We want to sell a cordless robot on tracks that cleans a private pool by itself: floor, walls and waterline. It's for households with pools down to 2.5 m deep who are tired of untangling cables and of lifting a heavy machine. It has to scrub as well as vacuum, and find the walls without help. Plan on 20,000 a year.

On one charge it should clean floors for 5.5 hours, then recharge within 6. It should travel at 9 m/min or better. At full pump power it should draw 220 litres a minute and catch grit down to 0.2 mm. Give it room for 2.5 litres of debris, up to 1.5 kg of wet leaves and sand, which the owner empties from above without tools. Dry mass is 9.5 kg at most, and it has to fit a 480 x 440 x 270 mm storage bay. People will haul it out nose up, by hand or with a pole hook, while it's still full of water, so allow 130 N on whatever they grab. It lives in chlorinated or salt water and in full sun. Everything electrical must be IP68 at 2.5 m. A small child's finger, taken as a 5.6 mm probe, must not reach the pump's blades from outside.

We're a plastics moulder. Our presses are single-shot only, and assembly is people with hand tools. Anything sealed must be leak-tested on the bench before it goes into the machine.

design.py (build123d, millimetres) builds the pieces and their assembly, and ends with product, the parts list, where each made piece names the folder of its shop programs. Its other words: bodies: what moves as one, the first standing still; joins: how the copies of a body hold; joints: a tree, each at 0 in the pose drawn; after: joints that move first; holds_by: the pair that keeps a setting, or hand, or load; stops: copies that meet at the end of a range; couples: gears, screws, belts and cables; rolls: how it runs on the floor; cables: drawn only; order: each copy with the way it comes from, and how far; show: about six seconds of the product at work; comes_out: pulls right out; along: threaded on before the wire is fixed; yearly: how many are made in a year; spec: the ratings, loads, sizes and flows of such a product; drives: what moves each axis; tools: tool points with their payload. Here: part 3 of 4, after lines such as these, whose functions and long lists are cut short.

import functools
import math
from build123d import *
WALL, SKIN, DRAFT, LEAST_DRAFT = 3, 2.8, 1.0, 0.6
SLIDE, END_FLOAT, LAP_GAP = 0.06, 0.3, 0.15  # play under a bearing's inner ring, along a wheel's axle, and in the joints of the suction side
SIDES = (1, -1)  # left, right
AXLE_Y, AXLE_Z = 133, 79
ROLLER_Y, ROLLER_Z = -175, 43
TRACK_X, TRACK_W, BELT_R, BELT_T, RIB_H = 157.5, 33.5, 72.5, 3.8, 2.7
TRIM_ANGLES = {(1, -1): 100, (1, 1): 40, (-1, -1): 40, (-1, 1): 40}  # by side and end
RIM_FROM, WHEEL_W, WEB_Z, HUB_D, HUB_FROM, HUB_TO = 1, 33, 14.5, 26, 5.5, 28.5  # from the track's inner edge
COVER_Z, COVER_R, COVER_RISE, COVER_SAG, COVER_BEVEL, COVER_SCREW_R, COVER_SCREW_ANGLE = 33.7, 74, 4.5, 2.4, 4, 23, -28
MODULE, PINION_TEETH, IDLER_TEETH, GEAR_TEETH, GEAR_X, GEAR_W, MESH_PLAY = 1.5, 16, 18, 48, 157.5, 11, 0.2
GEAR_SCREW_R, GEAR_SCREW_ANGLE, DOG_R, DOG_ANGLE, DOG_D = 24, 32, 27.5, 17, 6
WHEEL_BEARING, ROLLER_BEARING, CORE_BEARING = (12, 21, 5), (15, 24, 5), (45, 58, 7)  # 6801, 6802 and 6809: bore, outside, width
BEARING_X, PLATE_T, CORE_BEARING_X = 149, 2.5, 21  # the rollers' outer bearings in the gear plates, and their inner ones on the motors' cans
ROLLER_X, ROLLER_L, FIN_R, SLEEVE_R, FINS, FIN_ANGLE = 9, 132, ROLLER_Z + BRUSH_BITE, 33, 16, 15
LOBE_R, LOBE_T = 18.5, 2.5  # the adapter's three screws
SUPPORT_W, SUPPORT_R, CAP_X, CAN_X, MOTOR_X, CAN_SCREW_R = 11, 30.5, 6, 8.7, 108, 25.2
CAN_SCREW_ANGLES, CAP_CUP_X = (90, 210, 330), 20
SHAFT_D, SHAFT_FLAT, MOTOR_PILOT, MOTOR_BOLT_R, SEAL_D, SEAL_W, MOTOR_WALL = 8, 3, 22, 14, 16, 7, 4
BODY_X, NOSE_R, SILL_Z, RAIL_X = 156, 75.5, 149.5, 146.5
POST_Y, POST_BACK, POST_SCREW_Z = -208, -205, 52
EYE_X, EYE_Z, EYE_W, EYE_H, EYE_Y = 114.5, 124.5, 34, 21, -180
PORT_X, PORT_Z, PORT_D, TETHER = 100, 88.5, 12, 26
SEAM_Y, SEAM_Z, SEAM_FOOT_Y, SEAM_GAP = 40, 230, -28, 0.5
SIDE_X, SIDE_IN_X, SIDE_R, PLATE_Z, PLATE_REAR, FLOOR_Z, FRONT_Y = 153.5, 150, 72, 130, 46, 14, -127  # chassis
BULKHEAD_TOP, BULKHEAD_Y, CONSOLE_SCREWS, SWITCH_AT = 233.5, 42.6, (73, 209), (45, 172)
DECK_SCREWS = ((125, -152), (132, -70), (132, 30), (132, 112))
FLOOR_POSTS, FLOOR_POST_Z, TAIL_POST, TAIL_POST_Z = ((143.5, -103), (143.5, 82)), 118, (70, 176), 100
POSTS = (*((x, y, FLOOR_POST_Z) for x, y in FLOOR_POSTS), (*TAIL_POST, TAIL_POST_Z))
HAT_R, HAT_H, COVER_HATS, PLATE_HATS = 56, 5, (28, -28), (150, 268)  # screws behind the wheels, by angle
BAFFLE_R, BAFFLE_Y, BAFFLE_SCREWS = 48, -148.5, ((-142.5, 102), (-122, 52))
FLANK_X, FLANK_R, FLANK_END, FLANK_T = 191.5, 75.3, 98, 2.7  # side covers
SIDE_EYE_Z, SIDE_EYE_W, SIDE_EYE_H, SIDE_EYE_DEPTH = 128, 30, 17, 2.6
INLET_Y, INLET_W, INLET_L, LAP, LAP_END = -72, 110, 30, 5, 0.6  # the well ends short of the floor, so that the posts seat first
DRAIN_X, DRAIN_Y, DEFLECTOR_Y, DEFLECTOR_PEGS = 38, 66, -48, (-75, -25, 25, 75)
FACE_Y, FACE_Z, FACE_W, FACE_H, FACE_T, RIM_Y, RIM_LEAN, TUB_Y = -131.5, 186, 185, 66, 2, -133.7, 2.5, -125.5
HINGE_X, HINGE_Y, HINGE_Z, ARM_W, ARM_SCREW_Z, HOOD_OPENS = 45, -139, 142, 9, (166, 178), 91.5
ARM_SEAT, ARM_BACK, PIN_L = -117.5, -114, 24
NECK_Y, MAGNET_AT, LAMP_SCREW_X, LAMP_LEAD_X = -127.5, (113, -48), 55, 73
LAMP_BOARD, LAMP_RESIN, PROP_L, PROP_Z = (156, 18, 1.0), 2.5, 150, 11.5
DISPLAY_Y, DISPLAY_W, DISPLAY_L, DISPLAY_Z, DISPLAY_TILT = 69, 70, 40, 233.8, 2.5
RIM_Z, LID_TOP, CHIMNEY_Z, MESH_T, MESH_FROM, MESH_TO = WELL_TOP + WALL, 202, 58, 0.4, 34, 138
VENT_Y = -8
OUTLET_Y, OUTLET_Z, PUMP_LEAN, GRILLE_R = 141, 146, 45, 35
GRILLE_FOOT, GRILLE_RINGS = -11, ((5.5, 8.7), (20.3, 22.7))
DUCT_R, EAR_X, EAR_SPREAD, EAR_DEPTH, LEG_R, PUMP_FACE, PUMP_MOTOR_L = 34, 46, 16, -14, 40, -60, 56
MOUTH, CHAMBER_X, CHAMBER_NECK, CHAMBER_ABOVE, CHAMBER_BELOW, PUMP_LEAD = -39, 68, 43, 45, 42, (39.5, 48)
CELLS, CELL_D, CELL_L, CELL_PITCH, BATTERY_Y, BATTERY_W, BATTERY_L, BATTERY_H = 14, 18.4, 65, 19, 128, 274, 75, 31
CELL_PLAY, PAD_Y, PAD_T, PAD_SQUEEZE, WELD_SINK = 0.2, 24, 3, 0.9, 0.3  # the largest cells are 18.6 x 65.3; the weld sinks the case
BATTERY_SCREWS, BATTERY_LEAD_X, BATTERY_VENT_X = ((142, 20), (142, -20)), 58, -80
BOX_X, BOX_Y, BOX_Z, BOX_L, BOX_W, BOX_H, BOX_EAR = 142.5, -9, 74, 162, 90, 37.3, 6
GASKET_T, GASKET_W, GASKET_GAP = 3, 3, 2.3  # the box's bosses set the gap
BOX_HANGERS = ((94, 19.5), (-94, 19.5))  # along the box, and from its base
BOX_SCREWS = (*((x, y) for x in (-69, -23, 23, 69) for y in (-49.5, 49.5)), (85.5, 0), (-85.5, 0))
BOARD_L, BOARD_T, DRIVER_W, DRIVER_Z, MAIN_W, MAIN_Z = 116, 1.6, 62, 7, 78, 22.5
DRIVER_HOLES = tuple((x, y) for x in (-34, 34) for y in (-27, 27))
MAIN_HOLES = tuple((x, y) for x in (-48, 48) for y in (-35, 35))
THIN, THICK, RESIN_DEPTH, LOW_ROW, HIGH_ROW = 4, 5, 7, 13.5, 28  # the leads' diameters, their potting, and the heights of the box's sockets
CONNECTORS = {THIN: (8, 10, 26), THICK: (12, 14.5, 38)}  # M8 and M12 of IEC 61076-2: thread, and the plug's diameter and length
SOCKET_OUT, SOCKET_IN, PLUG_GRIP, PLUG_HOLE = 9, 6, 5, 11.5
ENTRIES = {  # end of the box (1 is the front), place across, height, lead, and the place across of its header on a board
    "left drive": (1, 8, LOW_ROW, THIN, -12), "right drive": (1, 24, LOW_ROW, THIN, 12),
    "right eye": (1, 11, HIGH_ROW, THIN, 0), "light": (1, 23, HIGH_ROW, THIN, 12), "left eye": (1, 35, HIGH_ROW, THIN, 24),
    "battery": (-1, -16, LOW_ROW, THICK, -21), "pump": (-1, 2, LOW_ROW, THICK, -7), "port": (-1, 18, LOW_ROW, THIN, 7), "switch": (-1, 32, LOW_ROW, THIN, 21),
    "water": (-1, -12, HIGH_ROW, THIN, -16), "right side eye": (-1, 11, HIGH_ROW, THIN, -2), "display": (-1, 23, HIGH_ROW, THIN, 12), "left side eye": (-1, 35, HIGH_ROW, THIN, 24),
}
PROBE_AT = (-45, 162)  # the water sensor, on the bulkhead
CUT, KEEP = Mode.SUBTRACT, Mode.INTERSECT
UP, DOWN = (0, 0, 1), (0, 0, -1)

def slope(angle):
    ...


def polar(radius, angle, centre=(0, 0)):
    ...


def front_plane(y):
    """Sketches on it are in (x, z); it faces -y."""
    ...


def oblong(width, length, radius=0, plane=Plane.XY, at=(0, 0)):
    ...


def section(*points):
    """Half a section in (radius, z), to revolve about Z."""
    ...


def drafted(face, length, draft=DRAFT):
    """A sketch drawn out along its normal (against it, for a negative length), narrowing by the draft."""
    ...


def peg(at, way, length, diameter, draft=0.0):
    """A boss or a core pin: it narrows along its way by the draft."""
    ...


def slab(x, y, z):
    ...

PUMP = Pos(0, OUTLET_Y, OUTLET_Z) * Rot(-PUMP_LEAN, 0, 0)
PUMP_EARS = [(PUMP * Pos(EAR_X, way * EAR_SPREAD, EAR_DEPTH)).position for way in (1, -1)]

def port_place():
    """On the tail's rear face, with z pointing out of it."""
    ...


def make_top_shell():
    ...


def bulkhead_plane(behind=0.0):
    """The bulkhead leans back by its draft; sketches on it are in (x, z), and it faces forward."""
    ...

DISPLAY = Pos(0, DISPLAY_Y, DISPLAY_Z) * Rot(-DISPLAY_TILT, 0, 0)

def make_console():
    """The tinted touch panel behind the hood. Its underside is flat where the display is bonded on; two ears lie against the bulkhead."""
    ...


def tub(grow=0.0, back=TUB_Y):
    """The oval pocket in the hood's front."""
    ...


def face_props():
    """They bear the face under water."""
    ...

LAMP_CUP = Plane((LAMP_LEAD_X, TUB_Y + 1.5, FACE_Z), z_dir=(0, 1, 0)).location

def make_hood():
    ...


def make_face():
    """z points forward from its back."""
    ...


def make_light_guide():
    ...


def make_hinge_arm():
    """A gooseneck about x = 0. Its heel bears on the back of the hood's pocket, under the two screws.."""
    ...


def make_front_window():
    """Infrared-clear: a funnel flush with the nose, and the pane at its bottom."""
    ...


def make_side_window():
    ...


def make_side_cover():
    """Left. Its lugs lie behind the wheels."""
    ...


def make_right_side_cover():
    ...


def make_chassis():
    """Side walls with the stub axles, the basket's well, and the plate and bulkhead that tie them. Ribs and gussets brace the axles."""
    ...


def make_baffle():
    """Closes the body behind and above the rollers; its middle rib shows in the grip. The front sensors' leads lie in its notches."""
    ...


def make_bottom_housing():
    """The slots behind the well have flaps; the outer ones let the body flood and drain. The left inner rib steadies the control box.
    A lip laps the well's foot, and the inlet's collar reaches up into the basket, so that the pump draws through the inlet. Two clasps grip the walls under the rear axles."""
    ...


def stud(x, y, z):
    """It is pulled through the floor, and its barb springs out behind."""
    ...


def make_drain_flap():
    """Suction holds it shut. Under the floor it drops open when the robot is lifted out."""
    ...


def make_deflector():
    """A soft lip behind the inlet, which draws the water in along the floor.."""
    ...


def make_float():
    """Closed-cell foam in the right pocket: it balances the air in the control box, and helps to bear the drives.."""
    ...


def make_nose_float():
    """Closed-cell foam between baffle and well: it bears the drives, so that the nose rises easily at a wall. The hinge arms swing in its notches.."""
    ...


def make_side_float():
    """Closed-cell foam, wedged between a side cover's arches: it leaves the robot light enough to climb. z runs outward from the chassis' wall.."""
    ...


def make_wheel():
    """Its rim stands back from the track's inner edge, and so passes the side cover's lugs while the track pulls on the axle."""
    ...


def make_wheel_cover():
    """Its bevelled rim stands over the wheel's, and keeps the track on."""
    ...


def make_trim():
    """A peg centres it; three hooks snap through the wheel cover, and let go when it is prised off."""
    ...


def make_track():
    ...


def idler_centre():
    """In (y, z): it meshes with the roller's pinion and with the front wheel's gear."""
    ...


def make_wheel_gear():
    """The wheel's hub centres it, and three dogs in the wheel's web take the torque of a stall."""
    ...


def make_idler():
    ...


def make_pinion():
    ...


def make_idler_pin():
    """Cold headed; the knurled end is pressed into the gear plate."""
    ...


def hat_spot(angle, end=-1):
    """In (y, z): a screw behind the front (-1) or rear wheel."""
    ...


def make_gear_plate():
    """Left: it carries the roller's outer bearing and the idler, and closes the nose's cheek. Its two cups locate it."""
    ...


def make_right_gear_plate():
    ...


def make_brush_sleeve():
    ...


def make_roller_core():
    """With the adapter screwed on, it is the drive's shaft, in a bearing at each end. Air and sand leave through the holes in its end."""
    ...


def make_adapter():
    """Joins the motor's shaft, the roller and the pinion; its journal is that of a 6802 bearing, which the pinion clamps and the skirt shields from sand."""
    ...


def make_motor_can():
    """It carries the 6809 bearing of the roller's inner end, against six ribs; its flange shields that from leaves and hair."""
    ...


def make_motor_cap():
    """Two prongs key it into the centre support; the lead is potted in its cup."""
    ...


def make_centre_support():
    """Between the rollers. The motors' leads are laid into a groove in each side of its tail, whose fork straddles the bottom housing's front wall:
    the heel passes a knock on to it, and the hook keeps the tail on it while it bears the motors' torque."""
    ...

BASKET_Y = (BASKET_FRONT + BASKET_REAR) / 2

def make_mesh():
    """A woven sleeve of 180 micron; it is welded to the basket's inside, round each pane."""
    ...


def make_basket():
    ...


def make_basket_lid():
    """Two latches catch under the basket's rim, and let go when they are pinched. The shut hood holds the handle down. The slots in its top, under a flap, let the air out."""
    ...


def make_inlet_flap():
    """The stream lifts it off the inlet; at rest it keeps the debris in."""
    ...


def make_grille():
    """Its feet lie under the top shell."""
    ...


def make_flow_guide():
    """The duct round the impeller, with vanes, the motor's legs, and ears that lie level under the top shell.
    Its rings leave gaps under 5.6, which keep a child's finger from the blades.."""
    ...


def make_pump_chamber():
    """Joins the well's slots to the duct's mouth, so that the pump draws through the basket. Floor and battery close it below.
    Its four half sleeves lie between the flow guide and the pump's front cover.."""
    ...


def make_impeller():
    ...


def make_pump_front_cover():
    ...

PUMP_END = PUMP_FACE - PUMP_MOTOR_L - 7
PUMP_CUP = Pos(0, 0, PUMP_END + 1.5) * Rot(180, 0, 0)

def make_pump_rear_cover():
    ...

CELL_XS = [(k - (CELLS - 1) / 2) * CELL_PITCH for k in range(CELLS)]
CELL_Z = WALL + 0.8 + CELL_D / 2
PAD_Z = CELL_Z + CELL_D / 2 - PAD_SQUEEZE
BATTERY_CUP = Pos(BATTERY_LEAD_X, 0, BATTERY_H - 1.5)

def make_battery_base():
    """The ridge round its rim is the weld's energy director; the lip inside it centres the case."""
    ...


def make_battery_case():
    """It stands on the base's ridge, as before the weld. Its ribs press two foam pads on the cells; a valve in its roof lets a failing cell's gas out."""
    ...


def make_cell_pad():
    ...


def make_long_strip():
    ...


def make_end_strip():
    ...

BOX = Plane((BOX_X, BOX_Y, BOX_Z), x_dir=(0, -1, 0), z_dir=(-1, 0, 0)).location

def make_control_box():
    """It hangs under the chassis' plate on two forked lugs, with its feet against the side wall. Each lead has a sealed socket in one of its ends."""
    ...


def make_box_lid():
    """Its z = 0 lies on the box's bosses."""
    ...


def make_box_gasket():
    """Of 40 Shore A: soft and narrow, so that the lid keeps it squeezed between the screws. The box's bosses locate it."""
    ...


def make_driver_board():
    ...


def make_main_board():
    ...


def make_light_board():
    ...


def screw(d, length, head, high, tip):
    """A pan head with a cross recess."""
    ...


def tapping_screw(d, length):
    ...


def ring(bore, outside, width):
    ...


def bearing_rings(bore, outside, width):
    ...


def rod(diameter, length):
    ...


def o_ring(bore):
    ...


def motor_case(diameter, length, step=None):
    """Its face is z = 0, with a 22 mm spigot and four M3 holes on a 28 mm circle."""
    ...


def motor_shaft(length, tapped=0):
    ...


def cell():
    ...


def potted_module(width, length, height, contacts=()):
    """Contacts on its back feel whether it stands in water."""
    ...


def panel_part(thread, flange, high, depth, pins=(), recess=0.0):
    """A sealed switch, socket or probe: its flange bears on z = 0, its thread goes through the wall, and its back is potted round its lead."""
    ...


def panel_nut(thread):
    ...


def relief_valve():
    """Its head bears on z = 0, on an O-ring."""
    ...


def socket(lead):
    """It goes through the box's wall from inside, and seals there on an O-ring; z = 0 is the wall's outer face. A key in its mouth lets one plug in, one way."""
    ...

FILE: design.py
def plug(lead):
    """Moulded onto its lead; its ring screws on the socket, whose end is z = 0."""
    thread, diameter, length = CONNECTORS[lead]
    r, end = diameter / 2, length - PLUG_GRIP
    with BuildPart() as part:
        revolve(section((0, 0), (thread / 2, 0), (thread / 2, -PLUG_GRIP), (r, -PLUG_GRIP), (r, 4), (r - 0.6, 4), (r - 0.6, end - 8), (lead / 2 + 1, end), (0, end)), Axis.Z)
    return part.part


def lead_resin(lead):
    """As it has set in a lead's cup."""
    with BuildPart() as resin:
        add(peg((0, 0, 0), UP, RESIN_DEPTH, lead + 5.95, -DRAFT))
        add(peg((0, 0, 0), UP, RESIN_DEPTH, lead), mode=CUT)
    return resin.part


def lamp_resin():
    """As it has set over the light board; the room of the board's parts is left free as one strip."""
    length, width, thickness = LAMP_BOARD
    with BuildPart() as resin:
        add(tub(-1.55) & slab((-100, 100), (TUB_Y, TUB_Y - LAMP_RESIN), (100, 250)))
        extrude(oblong(length, width, 2, front_plane(TUB_Y), (0, FACE_Z)), thickness, mode=CUT)
        extrude(oblong(length - 4, width - 6, 2, front_plane(TUB_Y), (0, FACE_Z)), thickness + 1.1, mode=CUT)
        add([*face_props(), *(peg((side * LAMP_SCREW_X, TUB_Y, FACE_Z), (0, -1, 0), LAMP_RESIN, 5.6) for side in SIDES)], mode=CUT)
    return resin.part


def make_port_cover():
    """A rubber cap over the charge port's flange; its tether ends in a barbed stud in the tail, and its pull tab stands up over the tail's edge."""
    with BuildPart() as cover:
        add(drafted(oblong(38, 21, 6), 4.6, 5))
        add(drafted(oblong(16, 6, 2.5, at=(-22, 0)), 2, 5))
        add(peg((0, 0, 0), UP, 2.7, 15.2), mode=CUT)
        add([drafted(oblong(6, 22, 2.5, at=(2.5 - TETHER, -10)), 2, 5), peg((2.5 - TETHER, -20.5, 0), UP, 4, 7.5, 8), stud(TETHER, 0, 0).rotate(Axis.Y, 180)])
    return cover.part


# ---------------------------------------------------------------- places
WHEELS = [(side, end) for side in SIDES for end in (-1, 1)]  # left front, left rear, right front, right rear
BATTERY = Pos(0, BATTERY_Y, FLOOR_Z + WALL)
LAMP = Plane((0, FACE_Y + FACE_T, FACE_Z), x_dir=(1, 0, 0), z_dir=(0, -1, 0)).location
FLIP = Rot(180, 0, 0)
FORE, AFT = (0, -1, 0), (0, 1, 0)
SENSOR, DISPLAY_H, GUARD_BOARD = (24, 11, 10), 8, (110, 36, 4.5)


def facing(at, way):
    """z points that way; for a screw, from its tip to its head."""
    return Plane(at, z_dir=way).location


def across(side, x, y, z, turn=0):
    """On a line across the robot, with z pointing outward."""
    return Plane((side * x, y, z), x_dir=(0, side, 0), z_dir=(side, 0, 0)).location * Rot(0, 0, turn)


def on_wheel(side, end, z=0, at=(0, 0)):
    return across(side, TRACK_X + z, end * AXLE_Y, AXLE_Z, TRIM_ANGLES[side, end]) * Pos(*at)


def gear_turns(side):
    """The angles at which the idler and the pinion mesh with the front wheel's gear."""
    centres, teeth, turns = [(-AXLE_Y, AXLE_Z), idler_centre(), (ROLLER_Y, ROLLER_Z)], (GEAR_TEETH, IDLER_TEETH, PINION_TEETH), [TRIM_ANGLES[side, -1]]
    for k in (1, 2):
        line = math.degrees(math.atan2(centres[k][1] - centres[k - 1][1], side * (centres[k][0] - centres[k - 1][0])))
        turns.append((line + 180 + 180 / teeth[k] - (turns[-1] - line) * teeth[k - 1] / teeth[k]) % (360 / teeth[k]))
    return turns[1:]


def on_roller(side, x=0):
    return across(side, x, ROLLER_Y, ROLLER_Z, gear_turns(side)[1])


def on_motor(side, x=0, at=(0, 0)):
    return across(side, x, ROLLER_Y, ROLLER_Z) * Pos(*at)


def on_entry(name, outward=0):
    """Square to the box's drafted end, from its outer face."""
    end, y, z, *_ = ENTRIES[name]
    at = (end * (BOX_L / 2 - (BOX_H - z) * slope(DRAFT)), y, z)
    return BOX * Plane(at, x_dir=(0, 1, 0), z_dir=(end, 0, -slope(DRAFT))).location * Pos(0, 0, outward) * Rot(0, 0, 90)


def on_strip(first, last):
    """A strip across the ends of the cells from first to last; the series runs to and fro."""
    way = 1 if last // 2 % 2 or first == CELLS - 2 else -1
    return BATTERY * Plane(((CELL_XS[first] + CELL_XS[last]) / 2, way * CELL_L / 2, CELL_Z), x_dir=(1, 0, 0), z_dir=(0, way, 0)).location


def on_bulkhead(at, behind=0):
    return bulkhead_plane(behind).location * Pos(*at) * Rot(0, 0, 90)


def on_circle(radius, count, start):
    return [polar(radius, start + 360 * k / count) for k in range(count)]


SMALL_ENTRIES, LARGE_ENTRIES = ([name for name, entry in ENTRIES.items() if entry[3] == lead] for lead in (THIN, THICK))
THIN_CUPS, THICK_CUPS = [*(on_motor(side, CAP_CUP_X) * FLIP for side in SIDES), LAMP_CUP], [PUMP * PUMP_CUP, BATTERY * BATTERY_CUP]
EYES = [*(Plane((side * EYE_X, EYE_Y + 1.6, EYE_Z), x_dir=(1, 0, 0), z_dir=AFT).location for side in SIDES), *(across(side, FLANK_X - SIDE_EYE_DEPTH, 0, SIDE_EYE_Z) * FLIP for side in SIDES)]
MOTOR_FACES = [*(on_motor(side, MOTOR_X) for side in SIDES), PUMP * Pos(0, 0, PUMP_FACE)]

if __name__ == "__main__":
    wheel, wheel_cover, trim, track, wheel_gear = make_wheel(), make_wheel_cover(), make_trim(), make_track(), make_wheel_gear()
    idler, idler_pin, pinion, adapter, roller_core, brush_sleeve = make_idler(), make_idler_pin(), make_pinion(), make_adapter(), make_roller_core(), make_brush_sleeve()
    motor_can, motor_cap, hinge_arm, front_window, side_window = make_motor_can(), make_motor_cap(), make_hinge_arm(), make_front_window(), make_side_window()
    drain_flap, long_strip, end_strip, cell_pad, side_float = make_drain_flap(), make_long_strip(), make_end_strip(), make_cell_pad(), make_side_float()
    (small_socket, small_nut, small_plug, thin_resin), (large_socket, large_nut, large_plug, thick_resin) = ((socket(d), panel_nut(CONNECTORS[d][0]), plug(d), lead_resin(d)) for d in (THIN, THICK))
    long_screw, body_screw, short_screw = (tapping_screw(3.5, length) for length in (16, 13, 9.5))
    small_screw, axle_screw, motor_screw = tapping_screw(2.9, 9.5), tapping_screw(4.8, 16), screw(3, 8, 5.6, 2.4, 0.4)
    (wheel_inner, wheel_outer), (roller_inner, roller_outer), (core_inner, core_outer) = (bearing_rings(*size) for size in (WHEEL_BEARING, ROLLER_BEARING, CORE_BEARING))
    gearmotor, gearmotor_shaft, shaft_seal, washer = motor_case(36, 84, 42), motor_shaft(27), ring(SHAFT_D, SEAL_D, SEAL_W), ring(5.3, 15, 1.2)
    lithium_cell, sensor, magnet, hinge_pin, can_ring = cell(), potted_module(*SENSOR, (-8, 8)), rod(8, 3), rod(4, PIN_L), o_ring(41)
    bearing_seats = (HUB_FROM, HUB_TO - WHEEL_BEARING[2])
    assembly = Compound(children=[
        Pos() * make_chassis(),  # Chassis-1
        Pos() * make_top_shell(),  # Top shell-1
        Pos() * make_console(),  # Console-1
        Pos() * make_baffle(),  # Baffle-1
        Pos() * make_bottom_housing(),  # Bottom housing-1
        Pos() * make_side_cover(),  # Left side cover-1
        Pos() * make_right_side_cover(),  # Right side cover-1
        Pos() * make_gear_plate(),  # Left gear plate-1
        Pos() * make_right_gear_plate(),  # Right gear plate-1
        Pos() * make_centre_support(),  # Centre support-1
        Pos() * make_float(),  # Float-1
        Pos() * make_nose_float(),  # Nose float-1
        *[across(side, SIDE_X, 0, AXLE_Z) * side_float for side in SIDES],  # Side float
        *[Pos(side * EYE_X, 0, 0) * front_window for side in SIDES],  # Front window
        *[across(side, FLANK_X - SIDE_EYE_DEPTH, 0, SIDE_EYE_Z) * side_window for side in SIDES],  # Side window
        *[place * sensor for place in EYES],  # Infrared sensor
        DISPLAY * Pos(0, 0, -DISPLAY_H) * potted_module(DISPLAY_W, DISPLAY_L, DISPLAY_H),  # Touch display-1
        *[Pos(side * DRAIN_X, DRAIN_Y, FLOOR_Z - 1.5) * drain_flap for side in SIDES],  # Drain flap
        Pos(0, DEFLECTOR_Y, FLOOR_Z) * make_deflector(),  # Deflector-1
        on_bulkhead(SWITCH_AT) * panel_part(16, 18, 2.5, 24),  # Main switch-1
        on_bulkhead(SWITCH_AT, WALL + 3) * panel_nut(16),  # Switch nut-1
        on_bulkhead(PROBE_AT) * panel_part(12, 15, 2, 16, (-3, 3)),  # Water sensor-1
        on_bulkhead(PROBE_AT, WALL + 3) * panel_nut(12),  # Sensor nut-1
        port_place() * panel_part(PORT_D, 16, 2.6, 16, (-1.9, 1.9), 7),  # Charge port-1
        port_place() * Pos(0, 0, -SKIN - 3.08) * panel_nut(PORT_D),  # Port nut-1
        port_place() * make_port_cover(),  # Port cover-1
        *[facing((side * x, y, PLATE_Z), DOWN) * body_screw for x, y in DECK_SCREWS for side in SIDES],  # Deck screw
        *[facing((side * x, y, z - WALL), DOWN) * body_screw for x, y, z in POSTS for side in SIDES],  # Floor screw
        *[across(side, SIDE_X, y, z) * body_screw for side in SIDES for y, z in BAFFLE_SCREWS],  # Baffle screw
        *[facing((side * CONSOLE_SCREWS[0], SEAM_Y, CONSOLE_SCREWS[1]), FORE) * body_screw for side in SIDES],  # Console screw
        facing((0, POST_Y, POST_SCREW_Z), FORE) * body_screw,  # Centre screw-1
        *[across(side, SIDE_X + HAT_H + 2, *hat_spot(a, end)) * short_screw for side in SIDES for a in COVER_HATS for end in SIDES],  # Side cover screw
        *[across(side, SIDE_X + HAT_H + 2, *hat_spot(a)) * short_screw for side in SIDES for a in PLATE_HATS],  # Gear plate screw

        *[on_wheel(*w) * wheel for w in WHEELS],  # Wheel
        *[on_wheel(*w, z) * wheel_inner for w in WHEELS for z in bearing_seats],  # Wheel bearing inner
        *[on_wheel(*w, z) * wheel_outer for w in WHEELS for z in bearing_seats],  # Wheel bearing outer
        *[on_wheel(*w, HUB_TO + END_FLOAT) * washer for w in WHEELS],  # Axle washer
        *[on_wheel(*w, HUB_TO + END_FLOAT + 1.2) * axle_screw for w in WHEELS],  # Axle screw
        *[on_wheel(*w, COVER_Z) * wheel_cover for w in WHEELS],  # Wheel cover
        *[on_wheel(*w, HUB_TO + 2, at) * small_screw for w in WHEELS for at in on_circle(COVER_SCREW_R, 3, COVER_SCREW_ANGLE)],  # Wheel cover screw
        *[on_wheel(*w, COVER_Z) * trim for w in WHEELS],  # Trim
        *[across(side, TRACK_X, 0, AXLE_Z) * track for side in SIDES],  # Track
        *[on_wheel(side, -1, GEAR_X - TRACK_X) * wheel_gear for side in SIDES],  # Wheel gear
        *[on_wheel(side, -1, WEB_Z - WALL, at) * FLIP * small_screw for side in SIDES for at in on_circle(GEAR_SCREW_R, 3, GEAR_SCREW_ANGLE)],  # Wheel gear screw
        *[across(side, GEAR_X, *idler_centre(), gear_turns(side)[0]) * idler for side in SIDES],  # Idler gear
        *[across(side, GEAR_X, *idler_centre()) * idler_pin for side in SIDES],  # Idler pin
        *[on_roller(side, GEAR_X) * pinion for side in SIDES],  # Pinion
        *[on_roller(side, GEAR_X + GEAR_W - 2) * short_screw for side in SIDES],  # Pinion screw
        *[on_roller(side, BEARING_X) * roller_inner for side in SIDES],  # Roller bearing inner
        *[on_roller(side, BEARING_X) * roller_outer for side in SIDES],  # Roller bearing outer
        *[on_roller(side) * adapter for side in SIDES],  # Adapter
        *[on_roller(side, ROLLER_X + ROLLER_L + LOBE_T) * Pos(*at) * small_screw for side in SIDES for at in on_circle(LOBE_R, 3, 0)],  # Adapter screw
        *[on_motor(side, CORE_BEARING_X) * core_inner for side in SIDES],  # Core bearing inner
        *[on_roller(side, CORE_BEARING_X) * core_outer for side in SIDES],  # Core bearing outer
        *[on_roller(side) * roller_core for side in SIDES],  # Roller core
        *[on_roller(side) * brush_sleeve for side in SIDES],  # Brush sleeve
        *[on_motor(side) * motor_can for side in SIDES],  # Motor can
        *[on_motor(side) * motor_cap for side in SIDES],  # Motor cap
        *[on_motor(side, CAN_X + 0.78) * can_ring for side in SIDES],  # Can O-ring
        *[on_motor(side, CAP_X, polar(CAN_SCREW_R, a)) * FLIP * small_screw for side in SIDES for a in CAN_SCREW_ANGLES],  # Can screw
        *[on_motor(side, MOTOR_X) * gearmotor for side in SIDES],  # Gearmotor
        *[on_roller(side, MOTOR_X) * gearmotor_shaft for side in SIDES],  # Gearmotor shaft
        *[place * Pos(0, 0, MOTOR_WALL) * shaft_seal for place in MOTOR_FACES],  # Shaft seal
        *[place * Pos(*at, MOTOR_WALL) * motor_screw for place in MOTOR_FACES for at in on_circle(MOTOR_BOLT_R, 4, 45)],  # Motor screw

        PUMP * make_grille(),  # Outlet grille-1
        *[PUMP * Pos(*at, GRILLE_FOOT + 2.4) * small_screw for at in on_circle(LEG_R, 4, 45)],  # Grille screw
        PUMP * make_flow_guide(),  # Flow guide-1
        PUMP * make_pump_chamber(),  # Pump chamber-1
        PUMP * make_impeller(),  # Impeller-1
        PUMP * Pos(0, 0, PUMP_FACE + 33) * motor_screw,  # Impeller screw-1
        PUMP * make_pump_front_cover(),  # Pump front cover-1
        PUMP * make_pump_rear_cover(),  # Pump rear cover-1
        PUMP * Pos(0, 0, PUMP_FACE - 0.78) * o_ring(48),  # Pump O-ring-1
        PUMP * Pos(0, 0, PUMP_FACE) * motor_case(42, PUMP_MOTOR_L),  # Pump motor-1
        PUMP * Pos(0, 0, PUMP_FACE) * motor_shaft(30, 8),  # Pump motor shaft-1
        *[PUMP * Pos(*at, PUMP_FACE - 3.5) * FLIP * long_screw for at in on_circle(LEG_R, 4, 45)],  # Pump cover screw
        *[facing((side * p.X, p.Y, p.Z - 1.5), DOWN) * body_screw for p in PUMP_EARS for side in SIDES],  # Pump screw

        BATTERY * make_battery_base(),  # Battery base-1
        BATTERY * make_battery_case(),  # Battery case-1
        *[BATTERY * Pos(x, 0, CELL_Z) * Rot(90 if k // 2 % 2 else -90, 0, 0) * Pos(0, 0, -CELL_L / 2) * lithium_cell for k, x in enumerate(CELL_XS)],  # Cell
        *[on_strip(k, k + 3) * long_strip for k in range(0, CELLS - 2, 2)],  # Long strip
        *[on_strip(k, k + 1) * end_strip for k in (0, CELLS - 2)],  # End strip
        BATTERY * Pos(0, 0, BATTERY_H - WALL - GUARD_BOARD[2]) * potted_module(*GUARD_BOARD),  # Battery protection-1
        *[BATTERY * Pos(0, way * PAD_Y, PAD_Z) * cell_pad for way in SIDES],  # Cell pad
        BATTERY * Pos(BATTERY_VENT_X, 0, BATTERY_H + 1) * relief_valve(),  # Relief valve-1
        BATTERY * Pos(BATTERY_VENT_X, 0, BATTERY_H - WALL - 3) * panel_nut(12),  # Valve nut-1
        *[facing((side * x, BATTERY_Y + y, FLOOR_Z), DOWN) * body_screw for x, y in BATTERY_SCREWS for side in SIDES],  # Battery screw
        BOX * make_control_box(),  # Control box-1
        BOX * Pos(0, 0, BOX_H + (GASKET_GAP - GASKET_T) / 2) * make_box_gasket(),  # Box gasket-1
        BOX * Pos(0, 0, BOX_H + GASKET_GAP) * make_box_lid(),  # Box lid-1
        BOX * Pos(0, 0, DRIVER_Z) * make_driver_board(),  # Driver board-1
        BOX * Pos(0, 0, MAIN_Z) * make_main_board(),  # Main board-1
        *[BOX * Pos(x, y, z + BOARD_T) * small_screw for z, holes in ((DRIVER_Z, DRIVER_HOLES), (MAIN_Z, MAIN_HOLES)) for x, y in holes],  # Board screw
        *[BOX * Pos(x, y, BOX_H + GASKET_GAP + 3) * body_screw for x, y in BOX_SCREWS],  # Box lid screw
        *[facing((BOX_X - z, BOX_Y - x, FLOOR_POST_Z - WALL), DOWN) * body_screw for x, z in BOX_HANGERS],  # Box screw
        *[on_entry(name) * small_socket for name in SMALL_ENTRIES],  # Small socket
        *[on_entry(name) * small_nut for name in SMALL_ENTRIES],  # Small socket nut
        *[on_entry(name, SOCKET_OUT) * small_plug for name in SMALL_ENTRIES],  # Small plug
        *[on_entry(name) * large_socket for name in LARGE_ENTRIES],  # Large socket
        *[on_entry(name) * large_nut for name in LARGE_ENTRIES],  # Large socket nut
        *[on_entry(name, SOCKET_OUT) * large_plug for name in LARGE_ENTRIES],  # Large plug
        *[place * thin_resin for place in THIN_CUPS],  # Thin lead potting
        *[place * thick_resin for place in THICK_CUPS],  # Thick lead potting

        Pos() * make_hood(),  # Hood-1
        LAMP * make_face(),  # Face-1
        LAMP * make_light_guide(),  # Light guide-1
        LAMP * Pos(0, 0, FACE_Y + FACE_T - TUB_Y) * make_light_board(),  # Light board-1
        *[facing((side * LAMP_SCREW_X, TUB_Y - LAMP_BOARD[2], FACE_Z), FORE) * small_screw for side in SIDES],  # Light screw
        Pos() * lamp_resin(),  # Light potting-1
        *[Pos(side * HINGE_X, 0, 0) * hinge_arm for side in SIDES],  # Hinge arm
        *[across(side, HINGE_X - PIN_L / 2, HINGE_Y, HINGE_Z) * hinge_pin for side in SIDES],  # Hinge pin
        *[facing((side * HINGE_X, ARM_BACK, z), AFT) * small_screw for side in SIDES for z in ARM_SCREW_Z],  # Arm screw
        *[Pos(side * MAGNET_AT[0], MAGNET_AT[1], z) * magnet for z in (SILL_Z - 4.2, SILL_Z + SEAM_GAP + 0.1) for side in SIDES],  # Magnet
        Pos() * make_basket(),  # Basket-1
        Pos() * make_mesh(),  # Filter mesh-1
        Pos() * make_basket_lid(),  # Basket lid-1
        Pos(0, VENT_Y, LID_TOP + 1.5) * Rot(0, 180, 0) * drain_flap,  # Vent flap-1
        Pos(0, INLET_Y, CHIMNEY_Z) * make_inlet_flap(),  # Inlet flap-1
    ])


# ---------------------------------------------------------------- the product
def copies(name, first, last=None):
    return [f"{name}-{k}" for k in range(first, (last or first) + 1)]


def share(name, index, each):
    """The copies that belong to the wheel, side or motor with this number."""
    return copies(name, (index - 1) * each + 1, index * each)


def made(name, material, finish, **more):
    return {name: {"folder": name.lower().replace(" ", "_"), "material": material, "finish": finish, **more}}


def bought(what, *names, **more):
    return {name: {"bought": what, **more} for name in names}


def thread(male, d, pitch, start, end, at=(0, 0)):
    return {"male": male, "d": d, "pitch": pitch, "from": [*at, start], "to": [*at, end]}


def put(what, way=None, travel=40):
    step = {"put": [what] if isinstance(what, str) else what}
    return {**step, "from": [round(v, 4) for v in way], "travel": travel} if way else step


def led_in(what, *moves):
    return {"put": what, "path": [[round(v, 3) for v in move] for move in moves]}


def group(name, *steps):
    return {"group": name, "steps": list(steps)}


def hinge(name, at, axis=(1, 0, 0), **more):
    return {"name": name, "type": "hinge", "on": "frame", "moves": name, "at": list(at), "axis": list(axis), **more}


def spot(place, x=0, y=0, z=0):
    return tuple((place * Pos(x, y, z)).position)


def cable(d, points, on_hood=0, finish="black rubber"):
    """Through these points; the last so many move with the hood."""
    run = [Vector(p) for p in points]
    legs = [(b - a).normalized() for a, b in zip(run, run[1:])]
    lengths = [(b - a).length for a, b in zip(run, run[1:])]
    ways = [legs[0], *((a / la + b / lb).normalized() for a, b, la, lb in zip(legs, legs[1:], lengths, lengths[1:])), legs[-1]]
    return {"d": d, "finish": finish, "through": [["hood" if k >= len(run) - on_hood else "frame", [round(v, 2) for v in p], [round(v, 3) for v in way]]
                                                   for k, (p, way) in enumerate(zip(run, ways))]}


def lead(name, *points, on_hood=0):
    """From its plug on the control box."""
    d = ENTRIES[name][3]
    return cable(d, [*(spot(on_entry(name, SOCKET_OUT + CONNECTORS[d][2] - PLUG_GRIP + out)) for out in (0, 1.5)), *points], on_hood)


def pigtail(name):
    """The loose cores from a socket's back to its header on a board."""
    end, _, z, _, y = ENTRIES[name]
    header = [spot(BOX, end * (BOARD_L / 2 + x), y, (DRIVER_Z if z == LOW_ROW else MAIN_Z) + BOARD_T + 2.5) for x in (-1, -2)]
    return cable(1.6, [*(spot(on_entry(name, -WALL - SOCKET_IN - inward)) for inward in (0, 0.5)), *header], finish="grey plastic")


def drive_lead(side):
    """Along the well's foot, through the centre support's groove, into the motor's cap."""
    x, turn = SUPPORT_W / 2 - THIN / 2 - 0.2, 3 * THIN
    bend = lambda centre, angles: [(side * u, y, ROLLER_Z) for u, y in (polar(turn, angle, centre) for angle in angles)]
    return [*bend((x + turn, FRONT_Y + 0.5), (90, 120, 150, 180)), (side * x, FRONT_Y - 3, ROLLER_Z), (side * x, ROLLER_Y + turn + 3, ROLLER_Z),
            *bend((x + turn, ROLLER_Y + turn), (180, 210, 240, 270)), *((side * u, ROLLER_Y, ROLLER_Z) for u in (CAP_CUP_X - 2, MOTOR_X - 84))]


def side_eye_lead(side):
    """Round the bulkhead's end, over the plate and through the side wall."""
    z = PLATE_Z + WALL + 6
    return [*((side * x, y, z) for x, y in ((121, 52), (123, 36), (127, 10), (144, 0), (157, 0))), (side * 167, 0, 133), spot(EYES[2 if side > 0 else 3], z=SENSOR[2])]


def tap(first, last, d, finish):
    """From a strip, between two cells, up to the protection board."""
    x, y, _ = spot(on_strip(first, last))
    way, top, under = math.copysign(1, y - BATTERY_Y), FLOOR_Z + WALL + CELL_Z + 5, FLOOR_Z + WALL + BATTERY_H - WALL - GUARD_BOARD[2]
    inner = [(0.93 * x, BATTERY_Y + way * (4 + abs(x) / 12), under + 1), (math.copysign(GUARD_BOARD[0] / 2, x), BATTERY_Y + way * (1 + abs(x) / 10), under + 2)]
    return cable(d, [(x, y, top), (x, y - way * 6, top + 1.6), (x, y - way * 11, top + 2), *(inner if abs(x) > GUARD_BOARD[0] / 2 else [(x, BATTERY_Y + way * 14, under)])], finish=finish)


GLOSS, GREY, BLACK, BLUE, WHITE = "#1b1c1e plastic", "#28292b plastic", "#1d1e20 plastic", "#1e9be9 plastic", "#e6e4dc plastic"
MOTOR_HOLES = [thread(False, 3, 0.5, 0, -7, at) for at in on_circle(MOTOR_BOLT_R, 4, 45)]
GEARMOTOR = "brushless gear motor 36 mm, 24 V 15 W, 51:1, with Hall sensors"
PUMP_MOTOR = "brushless motor 42 mm, 24 V 65 W, with Hall sensors"
PUMP_AXIS = (0, math.sin(math.radians(PUMP_LEAN)), math.cos(math.radians(PUMP_LEAN)))
PUMP_BACK = tuple(-v for v in PUMP_AXIS)
PORT_WAY = Plane(port_place()).z_dir
HANDS = ((1, "left", 1), (2, "right", -1))  # number, name, side
WHEEL_NAMES = ("left front wheel", "left rear wheel", "right front wheel", "right rear wheel")

PLUG_KINDS = (("Small", CONNECTORS[THIN][0], "up to 8 poles, 30 V 1.5 A", 2), ("Large", CONNECTORS[THICK][0], "up to 8 poles, 60 V 8 A on the power poles", 6))


def fittings(kind, end):
    """The sockets, nuts or plugs at one end of the control box."""
    return [f"{size} {kind}-{k}" for size, names in (("Small", SMALL_ENTRIES), ("Large", LARGE_ENTRIES)) for k, name in enumerate(names, 1) if ENTRIES[name][0] == end]


def end_way(end):
    return Vector(slope(DRAFT), -end, 0).normalized()


def poured(name):
    return {"put": [name], "in_place": "poured"}


def drive_unit(n, hand, side):
    out, back = (side, 0, 0), (-side, 0, 0)
    return group(f"{hand} roller", put(f"Motor can-{n}"), put(f"Shaft seal-{n}", out), put([f"Gearmotor-{n}", f"Gearmotor shaft-{n}"], back, 140), put(share("Motor screw", n, 4), out),
                 put(f"Can O-ring-{n}", back), put(f"Motor cap-{n}", back), put(share("Can screw", n, 3), back), poured(f"Thin lead potting-{n}"),
                 group(f"{hand} core", put(f"Roller core-{n}"), put([f"Core bearing inner-{n}", f"Core bearing outer-{n}"], back), put(f"Brush sleeve-{n}", out, 150)),
                 put(f"@{hand} core", out, 150), put(f"Adapter-{n}", out), put(share("Adapter screw", n, 3), out))


def running_gear(n, hand, side):
    """The steps that fit one side, from the chassis' wall outward."""
    out, back, plate, cover = (side, 0, 0), (-side, 0, 0), f"{hand.title()} gear plate-1", f"{hand.title()} side cover-1"
    steps = [group(f"{hand} plate", put(plate), put([f"Roller bearing inner-{n}", f"Roller bearing outer-{n}"], back)), put(f"@{hand} plate", out, 50), put(share("Gear plate screw", n, 2), out),
             put(f"Pinion-{n}", out), put(f"Pinion screw-{n}", out), put(f"Idler gear-{n}", out), put(f"Idler pin-{n}", out),
             group(f"{hand} side", put(cover), put(f"Side window-{n}", out), put(f"Infrared sensor-{n + 2}", back, 50), put(f"Side float-{n}", back)),
             put(f"@{hand} side", out, 50), put(share("Side cover screw", n, 4), out)]
    for w in (2 * n - 1, 2 * n):
        bearings = [put([f"Wheel bearing inner-{k}", f"Wheel bearing outer-{k}"], way) for k, way in ((2 * w - 1, back), (2 * w, out))]
        gear = [put(f"Wheel gear-{n}", back), put(share("Wheel gear screw", n, 3), back)] if w % 2 else []
        steps += [group(WHEEL_NAMES[w - 1], put(f"Wheel-{w}"), *bearings, *gear), put(f"@{WHEEL_NAMES[w - 1]}", out, 50), put(f"Axle washer-{w}", out), put(f"Axle screw-{w}", out)]
    return [*steps, put(f"Track-{n}", out, 50), put(share("Wheel cover", n, 2), out), put(share("Wheel cover screw", n, 6), out), put(share("Trim", n, 2), out)]


product = {
    "name": "Cordless tracked robotic pool cleaner",
    "yearly": 20000,
    "pieces": {
        **made("Chassis", "ABS", BLACK), **made("Top shell", "ASA", GREY), **made("Baffle", "ABS", BLACK), **made("Bottom housing", "ABS", BLACK),
        **made("Left side cover", "ASA", GREY), **made("Right side cover", "ASA", GREY),
        **made("Console", "PC", GLOSS), **made("Front window", "PC", GLOSS), **made("Side window", "PC", GLOSS),
        **made("Hood", "ASA", GLOSS), **made("Face", "PC", GLOSS), **made("Light guide", "PC", BLUE), **made("Hinge arm", "PBT-GF30", BLACK),
        **made("Wheel", "acetal (POM)", BLACK), **made("Wheel cover", "ASA", GREY), **made("Trim", "ASA", BLUE), **made("Track", "TPU", "black rubber"),
        **made("Wheel gear", "acetal (POM)", WHITE), **made("Idler gear", "acetal (POM)", WHITE), **made("Pinion", "acetal (POM)", WHITE),
        **made("Idler pin", "stainless steel 316", "stainless steel"), **made("Left gear plate", "PBT-GF30", GREY), **made("Right gear plate", "PBT-GF30", GREY),
        **made("Brush sleeve", "TPE", "black rubber"), **made("Roller core", "acetal (POM)", BLACK), **made("Adapter", "PBT-GF30", BLACK),
        **made("Motor can", "PBT-GF30", BLACK), **made("Motor cap", "PBT-GF30", BLACK), **made("Centre support", "PBT-GF30", GREY),
        **made("Outlet grille", "ASA", GREY), **made("Flow guide", "ABS", BLACK), **made("Pump chamber", "ABS", BLACK), **made("Impeller", "PA6-GF30", BLACK),
        **made("Pump front cover", "PBT-GF30", BLACK), **made("Pump rear cover", "PBT-GF30", BLACK),
        **made("Basket", "PP", "#8d9296 plastic"), **made("Basket lid", "PP", BLACK), **made("Inlet flap", "silicone", "grey rubber"),
        **made("Drain flap", "silicone", "grey rubber"), **made("Deflector", "TPE", "black rubber"), **made("Port cover", "silicone", "black rubber"),
        "Vent flap": {"folder": "drain_flap", "material": "silicone", "finish": "grey rubber"},
        **made("Float", "foam", "white foam"), **made("Nose float", "foam", "white foam"), **made("Side float", "foam", "white foam"), **made("Cell pad", "foam", "black foam"),
        **made("Battery base", "PC-ABS V0", BLACK), **made("Battery case", "PC-ABS V0", BLACK), **made("Long strip", "steel DC01", "nickel"), **made("End strip", "steel DC01", "nickel"),
        **made("Control box", "PC-ABS", BLACK), **made("Box lid", "PC-ABS", BLACK), **made("Box gasket", "silicone", "red rubber"),
        **made("Driver board", "FR4", "#1f6b3a plastic"), **made("Main board", "FR4", "#1f6b3a plastic"), **made("Light board", "FR4", WHITE),
        **bought(GEARMOTOR, "Gearmotor", finish="steel", material="steel", grams=400, threads=MOTOR_HOLES),
        **bought(GEARMOTOR, "Gearmotor shaft", finish="stainless steel", material="stainless steel 316", grams=20),
        **bought(PUMP_MOTOR, "Pump motor", finish="aluminium", material="steel", grams=390, threads=MOTOR_HOLES),
        **bought(PUMP_MOTOR, "Pump motor shaft", finish="stainless steel", material="stainless steel 316", grams=20, threads=[thread(False, 3, 0.5, 30, 22)]),
        **bought("twin-lip shaft seal 8x16x7, FKM, stainless spring", "Shaft seal", finish="brown rubber", material="rubber FKM", grams=2),
        **bought("BEARING 6801", "Wheel bearing inner", "Wheel bearing outer", material="stainless steel 316"),  # 2RS, with waterproof grease
        **bought("BEARING 6802", "Roller bearing inner", "Roller bearing outer", material="stainless steel 316"),  # likewise
        **bought("ball bearing 6809, 45x58x7, acetal rings and glass balls, shielded", "Core bearing inner", "Core bearing outer", finish=WHITE, material="acetal (POM)", grams=5),
        **bought("ORING 41x2", "Can O-ring", material="rubber EPDM"), **bought("ORING 48x2", "Pump O-ring", material="rubber EPDM"),
        **bought("lithium-ion cell 18650, 3.6 V 3.5 Ah", "Cell", finish="#3f9d63 plastic", material="steel DC01", grams=48),
        **bought("7S lithium-ion protection board with fuse and thermistor, 25.2 V 10 A", "Battery protection", finish="green paint", material="FR4", grams=28),
        **bought("potted infrared range sensor 5 V, with two stainless water contacts on its back", "Infrared sensor", finish=BLACK, material="PC", grams=5),
        **bought("potted LCD touch display 5 V, IP68", "Touch display", finish=BLACK, material="PC", grams=38),
        **bought("latching push switch M16, 36 V 2 A, potted with its lead, IP68 front and back", "Main switch", finish="stainless steel", material="stainless steel 316", grams=16, threads=[thread(True, 16, 1, 0, -10)]),
        **bought("two-probe water sensor M12, potted", "Water sensor", finish=BLACK, material="PBT-GF30", grams=6, threads=[thread(True, 12, 1, 0, -10)]),
        **bought("two-pole keyed charging socket M12, 30 V 3 A, potted with its lead, IP68 front and back", "Charge port", finish=BLACK, material="PBT-GF30", grams=7, threads=[thread(True, PORT_D, 1, 0, -10)]),
        **bought("pressure relief valve M12 with O-ring, IP68, opens at 0.5 bar", "Relief valve", finish=BLACK, material="PA6", grams=2, threads=[thread(True, 12, 1, 0, -7.5)]),
        **{f"{size} socket": {"bought": f"keyed panel socket M{d} with O-ring and pigtail, potted, IP68, {rating}", "finish": BLACK, "material": "PA6-GF30", "grams": grams,
                              "threads": [thread(True, d, 1, 0, SOCKET_OUT)]} for size, d, rating, grams in PLUG_KINDS},
        **{f"{size} plug": {"bought": f"keyed plug M{d}, moulded onto its lead, IP68, {rating}", "finish": "black rubber", "material": "PA6-GF30", "grams": grams + 1,
                            "threads": [thread(False, d, 1, 0, -PLUG_GRIP)]} for size, d, rating, grams in PLUG_KINDS},
        **{name: {"bought": f"panel nut M{d}x1", "finish": BLACK, "material": "PA6", "grams": d / 16, "threads": [thread(False, d, 1, 0, 3)]}
           for name, d in (("Switch nut", 16), ("Sensor nut", 12), ("Port nut", PORT_D), ("Valve nut", 12), *((f"{size} socket nut", d) for size, d, *_ in PLUG_KINDS))},
        **bought("polyurethane potting resin, two-part", "Thin lead potting", "Thick lead potting", finish=BLACK, material="polyurethane", grams=0.6),
        **bought("clear polyurethane potting resin, two-part", "Light potting", finish="clear", material="polyurethane", grams=22),
        **bought("woven polypropylene filter mesh sleeve, 180 micron", "Filter mesh", finish="white fabric", material="PP", grams=8),
        **bought("MAGNET 8x3", "Magnet", finish="black paint"),  # epoxy coated
        **bought("centre-grooved pin ISO 8742 4x24, A4", "Hinge pin", finish="stainless steel", material="stainless steel 316", grams=2.4),
        **{name: {"bought": f"pan screw M3x8, A4, {kind}", "finish": "stainless steel", "material": "stainless steel 316", "grams": 0.7, "threads": [thread(True, 3, 0.5, 0, -8)]}
           for name, kind in (("Motor screw", "self-sealing, with an O-ring under its head"), ("Impeller screw", "with a locking patch"))},
        **bought("washer DIN 9021 M5, A4", "Axle washer", finish="stainless steel", material="stainless steel 316", grams=1.5),
        **{name: {"bought": size, "material": "stainless steel 316", "finish": "stainless steel"} for size, names in {
            "TAPPING 4.8x16": ["Axle screw"], "TAPPING 3.5x16": ["Pump cover screw"],
            "TAPPING 3.5x13": ["Deck screw", "Floor screw", "Baffle screw", "Console screw", "Centre screw", "Pump screw", "Battery screw", "Box lid screw", "Box screw"],
            "TAPPING 3.5x9.5": ["Side cover screw", "Gear plate screw", "Pinion screw"],
            "TAPPING 2.9x9.5": ["Wheel cover screw", "Wheel gear screw", "Adapter screw", "Can screw", "Light screw", "Arm screw", "Grille screw", "Board screw"]}.items() for name in names},
    },
    "bodies": {
        "frame": ["Chassis-1"],
        **{name: [f"Wheel-{w}", f"Wheel cover-{w}", f"Trim-{w}", *share("Wheel bearing outer", w, 2), *share("Wheel cover screw", w, 3),
                  *([f"Wheel gear-{(w + 1) // 2}", *share("Wheel gear screw", (w + 1) // 2, 3)] if w % 2 else [])] for w, name in enumerate(WHEEL_NAMES, 1)},
        **{f"{hand} idler": [f"Idler gear-{n}"] for n, hand, _ in HANDS},
        **{f"{hand} roller": [*(f"{name}-{n}" for name in ("Adapter", "Roller core", "Brush sleeve", "Gearmotor shaft", "Pinion", "Pinion screw", "Roller bearing inner", "Core bearing outer")),
                              *share("Adapter screw", n, 3)] for n, hand, _ in HANDS},
        "impeller": ["Impeller-1", "Pump motor shaft-1", "Impeller screw-1"],
        "hood": ["Hood-1", "Face-1", "Light guide-1", "Light board-1", *copies("Light screw", 1, 2), *copies("Hinge arm", 1, 2), *copies("Hinge pin", 1, 2), *copies("Arm screw", 1, 4),
                 *copies("Magnet", 3, 4), "Thin lead potting-3", "Light potting-1"],
        "basket": ["Basket-1", "Filter mesh-1", "Basket lid-1", "Inlet flap-1", "Vent flap-1"],
    },
    "joins": [
        *([f"Wheel bearing outer-{k}", f"Wheel-{(k + 1) // 2}", "press"] for k in range(1, 9)),
        *([f"Trim-{w}", f"Wheel cover-{w}", "snap"] for w in range(1, 5)),
        *(join for n, hand, _ in HANDS for join in (
            [f"Roller bearing outer-{n}", f"{hand.title()} gear plate-1", "press"], [f"Core bearing outer-{n}", f"Roller core-{n}", "press"], [f"Idler pin-{n}", f"{hand.title()} gear plate-1", "press"],
            [f"Brush sleeve-{n}", f"Roller core-{n}", "press"], [f"Shaft seal-{n}", f"Motor can-{n}", "press"], [f"Thin lead potting-{n}", f"Motor cap-{n}", "glue"],
            [f"Front window-{n}", "Top shell-1", "glue"], [f"Infrared sensor-{n}", f"Front window-{n}", "glue"],
            [f"Side window-{n}", f"{hand.title()} side cover-1", "glue"], [f"Infrared sensor-{n + 2}", f"Side window-{n}", "glue"],
            [f"Hinge pin-{n}", f"Hinge arm-{n}", "press"], [f"Magnet-{n}", "Top shell-1", "glue"], [f"Magnet-{n + 2}", "Hood-1", "glue"],
            [f"Drain flap-{n}", "Bottom housing-1", "snap"], [f"Side float-{n}", f"{hand.title()} side cover-1", "press"], [f"Cell pad-{n}", "Battery case-1", "glue"])),
        ["Thin lead potting-3", "Hood-1", "glue"], ["Light potting-1", "Hood-1", "glue"], ["Nose float-1", "Chassis-1", "press"], ["Vent flap-1", "Basket lid-1", "snap"],
        ["Thick lead potting-1", "Pump rear cover-1", "glue"], ["Thick lead potting-2", "Battery case-1", "glue"], ["Shaft seal-3", "Pump front cover-1", "press"],
        ["Deflector-1", "Bottom housing-1", "snap"], ["Float-1", "Chassis-1", "press"], ["Port cover-1", "Charge port-1", "press"], ["Port cover-1", "Top shell-1", "snap"],
        ["Console-1", "Top shell-1", "glue"], ["Touch display-1", "Console-1", "glue"], ["Face-1", "Hood-1", "glue"], ["Light guide-1", "Face-1", "glue"],
        ["Battery case-1", "Battery base-1", "weld"], ["Battery protection-1", "Battery case-1", "glue"],
        *([f"Long strip-{k + 1}", name, "weld"] for k in range(CELLS // 2 - 1) for name in copies("Cell", 2 * k + 1, 2 * k + 4)),
        *([f"End strip-{n}", name, "weld"] for n, k in ((1, 1), (2, CELLS - 1)) for name in copies("Cell", k, k + 1)),
        ["Filter mesh-1", "Basket-1", "weld"], ["Basket lid-1", "Basket-1", "snap"], ["Inlet flap-1", "Basket-1", "snap"],
    ],
    "joints": [
        *(hinge(name, (side * (TRACK_X + WEB_Z), end * AXLE_Y, AXLE_Z)) for name, (side, end) in zip(WHEEL_NAMES, WHEELS)),
        *(hinge(f"{hand} idler", (side * (GEAR_X + GEAR_W / 2), *idler_centre())) for _, hand, side in HANDS),
        *(hinge(f"{hand} roller", (side * MOTOR_X, ROLLER_Y, ROLLER_Z)) for _, hand, side in HANDS),
        hinge("impeller", spot(PUMP, z=PUMP_FACE), PUMP_AXIS),
        hinge("hood", (0, HINGE_Y, HINGE_Z), range=[0, HOOD_OPENS], holds_by="hand"),  # shut, two pairs of magnets hold it; open, its weight lays it on the nose
        {"name": "basket", "type": "slide", "on": "frame", "moves": "basket", "at": [0, BASKET_Y, RIM_Z], "axis": [0, 0, 1], "range": [0, 150], "comes_out": True, "holds_by": "hand", "after": {"hood": HOOD_OPENS}},
    ],
    "stops": [{"joint": "hood", "at": HOOD_OPENS, "between": ["Hood-1", "Top shell-1"]}, {"joint": "hood", "at": 0, "between": ["Hood-1", "Top shell-1"]},
              {"joint": "basket", "at": 0, "between": ["Basket-1", "Chassis-1"]}],
    "couples": [couple for n, hand, _ in HANDS for couple in (
        {"follows": f"{hand} idler", "drive": f"{hand} front wheel", "ratio": -GEAR_TEETH / IDLER_TEETH, "between": [f"Idler gear-{n}", f"Wheel gear-{n}"]},
        {"follows": f"{hand} roller", "drive": f"{hand} idler", "ratio": -IDLER_TEETH / PINION_TEETH, "between": [f"Pinion-{n}", f"Idler gear-{n}"]},
        {"follows": f"{hand} rear wheel", "drive": f"{hand} front wheel", "between": [f"Wheel-{2 * n}", f"Wheel-{2 * n - 1}"], "belt": f"Track-{n}"})],
    "rolls": {"along": list(FORE), "wheels": [[name, f"Wheel-{w}"] for w, name in enumerate(WHEEL_NAMES, 1)], "driven_by": "left front wheel"},  # on their tracks
    "tools": [{"on": "Basket-1", "at": [0, BASKET_Y, 70], "payload_kg": 1.5}],  # a basket of wet leaves and sand
    # Each gearmotor turns its roller, and through pinion and idler the front wheel, where it is rated.
    "drives": [*({"joint": f"{hand} front wheel", "by": [f"Gearmotor-{n}", f"Gearmotor shaft-{n}"], "rated": 2.5, "peak": 5, "speed": 140} for n, hand, _ in HANDS),
               {"joint": "impeller", "by": ["Pump motor-1", "Pump motor shaft-1"], "rated": 0.2, "peak": 0.25, "speed": 16800}],  # its peak is that of the bridge's current limit
    # Rails. Pack: 7S2P lithium-ion, 25.2 V 7 Ah, 6 A at most, behind its protection board (fuse, thermistor); charged at 29.4 V 1.5 A through the port's lead and a diode.
    # VM: the pack behind the driver board's fuse and load switch, which the main switch's lead closes. 5 V 1 A: step-down converter on the driver board. 3.3 V 0.5 A: a regulator on each board.
    # Left and right gearmotor (limited to 1.2 A, which the gears bear in a stall) and pump motor (3.5 A): one three-phase bridge each on the driver board; phases and Hall signals share the motor's lead. No brakes.
    # Touch display (5 V), water sensor (3.3 V), four infrared sensors and light board: one lead each to the main board. A ribbon joins the two boards.
    # The front infrared sensors' leads also carry their water contacts: when a pair is dry on a wall, the robot turns back.
    # The Hall sensors have a switched 5 V, and so have infrared sensors and light, each behind a resettable fuse. Both are off in standby (2 mA from the pack), and a touch on the display wakes the robot.
    "cables": [
        lead("left drive", (125, -130.5, 81), (113, -134, 78), (100, -130, 71), (85, -122, 60), (55, -116, 48), (22, -114.5, ROLLER_Z), *drive_lead(1)),
        lead("right drive", (125, -133, 96), (110, -139, 89), (85, -133, 77), (40, -121, 71), (-10, -118, 71), (-24, -118, 71), (-34, -117, 67), (-38, -116, 57), (-34, -115, 47), (-24, -114.5, ROLLER_Z), *drive_lead(-1)),
        lead("left eye", (EYE_X, -134, 115), (EYE_X, BAFFLE_Y + 2, EYE_Z - 1.3), (EYE_X, BAFFLE_Y - 10, EYE_Z), spot(EYES[0], z=SENSOR[2])),
        lead("right eye", (111, -130.5, 85), (101, -134.5, 85), (84, -131, 82), (60, -124, 79), (0, -121, 78), (-70, -127, 78), (-96, -129, 81), (-110, -130, 97), (-EYE_X, -134, 115), (-EYE_X, BAFFLE_Y + 2, EYE_Z - 1),
             (-EYE_X, BAFFLE_Y - 10, EYE_Z), spot(EYES[1], z=SENSOR[2])),
        lead("light", (111, -130.5, 97), (101, -135, 98), (90, -133, 102), (79, -125, 112), (LAMP_LEAD_X, -119, PLATE_Z - 3), (LAMP_LEAD_X, -118.5, PLATE_Z + 6), (LAMP_LEAD_X, -116, SILL_Z),
             (58, -108, 167), (33, -108, 186), (36, -110, 207), (58, -106, 210), (70, -101, 201), (LAMP_LEAD_X, -105, 190), *((LAMP_LEAD_X, TUB_Y + y, FACE_Z) for y in (11, 8, 0)), on_hood=6),  # the loop pays out as the hood opens
        lead("pump", (124, 127, 76), (112, 132, 76), (100, 126, 75), (96, 112, 72), (94, 90, 65), (90, 64, 55), (84, 47, 50), (CHAMBER_X + 3, 39.8, 48), (CHAMBER_X - 4, *PUMP_LEAD), (48, 39.5, 45),
             (28, 39.3, 40), (14, 39.8, 42), (4, 44, 48), *(spot(PUMP, z=PUMP_END + z) for z in (-7, -4, 7))),
        lead("battery", (128, 140, 59), (114, 159, 61), (93, 155, 66), (83, 134, 76), (83, 113, 86), (79, 99, 98), (69, 98, 112), (60, 110, 116), (57, 123, 106), (BATTERY_LEAD_X, BATTERY_Y, 84),
             *(spot(THICK_CUPS[1], z=z) for z in (RESIN_DEPTH + 3, -WALL - 1))),  # its loop lets the bottom housing be laid beside the robot
        lead("port", (126, 124, 93), (108, 150, 92), *(spot(port_place(), z=z) for z in (-22, -16))),
        lead("switch", (124, 113, 107), (112, 119, 111), (88, 114, 126), (62, 96, 150), (47, 82, 169), *(spot(on_bulkhead(SWITCH_AT), z=z) for z in (-28, -24))),
        lead("water", (110, 113, 61), (99, 117, 61), (88, 111, 64), (84, 97, 74), (82, 82, 98), (78, 75, 130), (64, 72, 153), (20, 78, 157), (-28, 81, 161), (-40.5, 76, 162),
             *(spot(on_bulkhead(PROBE_AT), z=z) for z in (-21, -16))),
        lead("display", (111, 112.5, 97.5), (101, 116, 101), (91, 109, 111), (83, 92, 135), (72, 80, 164), (54, 72, 191), (18, 70, 202), (3, 69, 214), spot(DISPLAY, z=-DISPLAY_H)),
        lead("left side eye", (112, 112.5, 112), (107, 116, 122), (104, 110, 132), (106, 90, 138), (114, 68, 139), *side_eye_lead(1)),
        lead("right side eye", (111, 112.5, 85), (101, 117, 86), (91, 112, 88), (88, 100, 93), (88, 84, 104), (85, 66, 124), (76, 57, 137), (60, 55, 141), (-62, 55, 141), (-100, 68, 140), (-114, 65, 139), *side_eye_lead(-1)),
        *(pigtail(name) for name in ENTRIES),
        *(cable(1, [spot(BOX, 1.25 * (k - 6.5), y, z) for y, z in ((-27, DRIVER_Z + BOARD_T + 4), (-30, 17), (-37, 18), (-40.5, MAIN_Z), (-40.3, 30), (-37, 33), (-34, MAIN_Z + BOARD_T + 4))], finish="grey plastic") for k in range(14)),
        tap(0, 1, 1.6, "black rubber"), tap(CELLS - 2, CELLS - 1, 1.6, "red rubber"), *(tap(k, k + 3, 1, "white rubber") for k in range(0, CELLS - 2, 2)),
    ],
    "order": [
        *(drive_unit(*hand) for hand in HANDS),
        group("rollers", put("Centre support-1"), put("@left roller", (1, 0, 0)), put("@right roller", (-1, 0, 0))),
        group("pump", put("Pump front cover-1"), put("Shaft seal-3", PUMP_AXIS), put(["Pump motor-1", "Pump motor shaft-1"], PUMP_BACK), put(share("Motor screw", 3, 4), PUMP_AXIS),
              put("Impeller-1", PUMP_AXIS), put("Impeller screw-1", PUMP_AXIS),
              group("pump cover", put("Pump rear cover-1"), put("Pump O-ring-1", PUMP_AXIS)), put("@pump cover", PUMP_BACK, 60), poured("Thick lead potting-1"),
              put("Pump chamber-1", PUMP_AXIS, 150), put("Flow guide-1", PUMP_AXIS, 60), put(copies("Pump cover screw", 1, 4), PUMP_BACK, 110), put("Outlet grille-1", PUMP_AXIS), put(copies("Grille screw", 1, 4), PUMP_AXIS)),
        group("battery", put("Battery base-1"), put(copies("Cell", 1, CELLS), UP), put([*copies("Long strip", 1, CELLS // 2 - 1), *copies("End strip", 1, 2)], UP),
              group("battery case", put("Battery case-1"), put(["Battery protection-1", *copies("Cell pad", 1, 2)], DOWN), put("Relief valve-1", UP), put("Valve nut-1", DOWN), poured("Thick lead potting-2")),
              put("@battery case", UP)),
        group("control box", put("Control box-1"), *(step for end in SIDES for step in (led_in(fittings("socket", end), -14 * end_way(end), (-50, 0, 0)), put(fittings("socket nut", end), end_way(end)))),
              put("Driver board-1", (-1, 0, 0)), put(copies("Board screw", 1, 4), (-1, 0, 0)), put("Main board-1", (-1, 0, 0)), put(copies("Board screw", 5, 8), (-1, 0, 0)),
              put("Box gasket-1", (-1, 0, 0)), put("Box lid-1", (-1, 0, 0)), put(copies("Box lid screw", 1, len(BOX_SCREWS)), (-1, 0, 0))),
        group("top", put("Top shell-1"), put(copies("Front window", 1, 2), FORE), put(copies("Infrared sensor", 1, 2), DOWN, 90), put(copies("Magnet", 1, 2), DOWN, 110),
              put("Charge port-1", PORT_WAY), put("Port nut-1", -PORT_WAY, 20), put("Port cover-1", AFT),
              group("console", put("Console-1"), put("Touch display-1", DOWN)), put("@console", UP)),
        group("bottom", put("Bottom housing-1"), put("@battery", UP, 120), put(copies("Battery screw", 1, 4), DOWN), put([*copies("Drain flap", 1, 2), "Deflector-1"], DOWN)),
        *(group(f"{hand} arm", put(f"Hinge arm-{n}"), put(f"Hinge pin-{n}", (side, 0, 0))) for n, hand, side in HANDS),
        put("Chassis-1"), put(["Main switch-1", "Water sensor-1"], FORE), put(["Switch nut-1", "Sensor nut-1"], AFT), put("@left arm", UP, 70), put("@right arm", UP, 70),
        put("@top", UP, 220), put(copies("Deck screw", 1, 8), DOWN, 140), put(copies("Console screw", 1, 2), FORE),
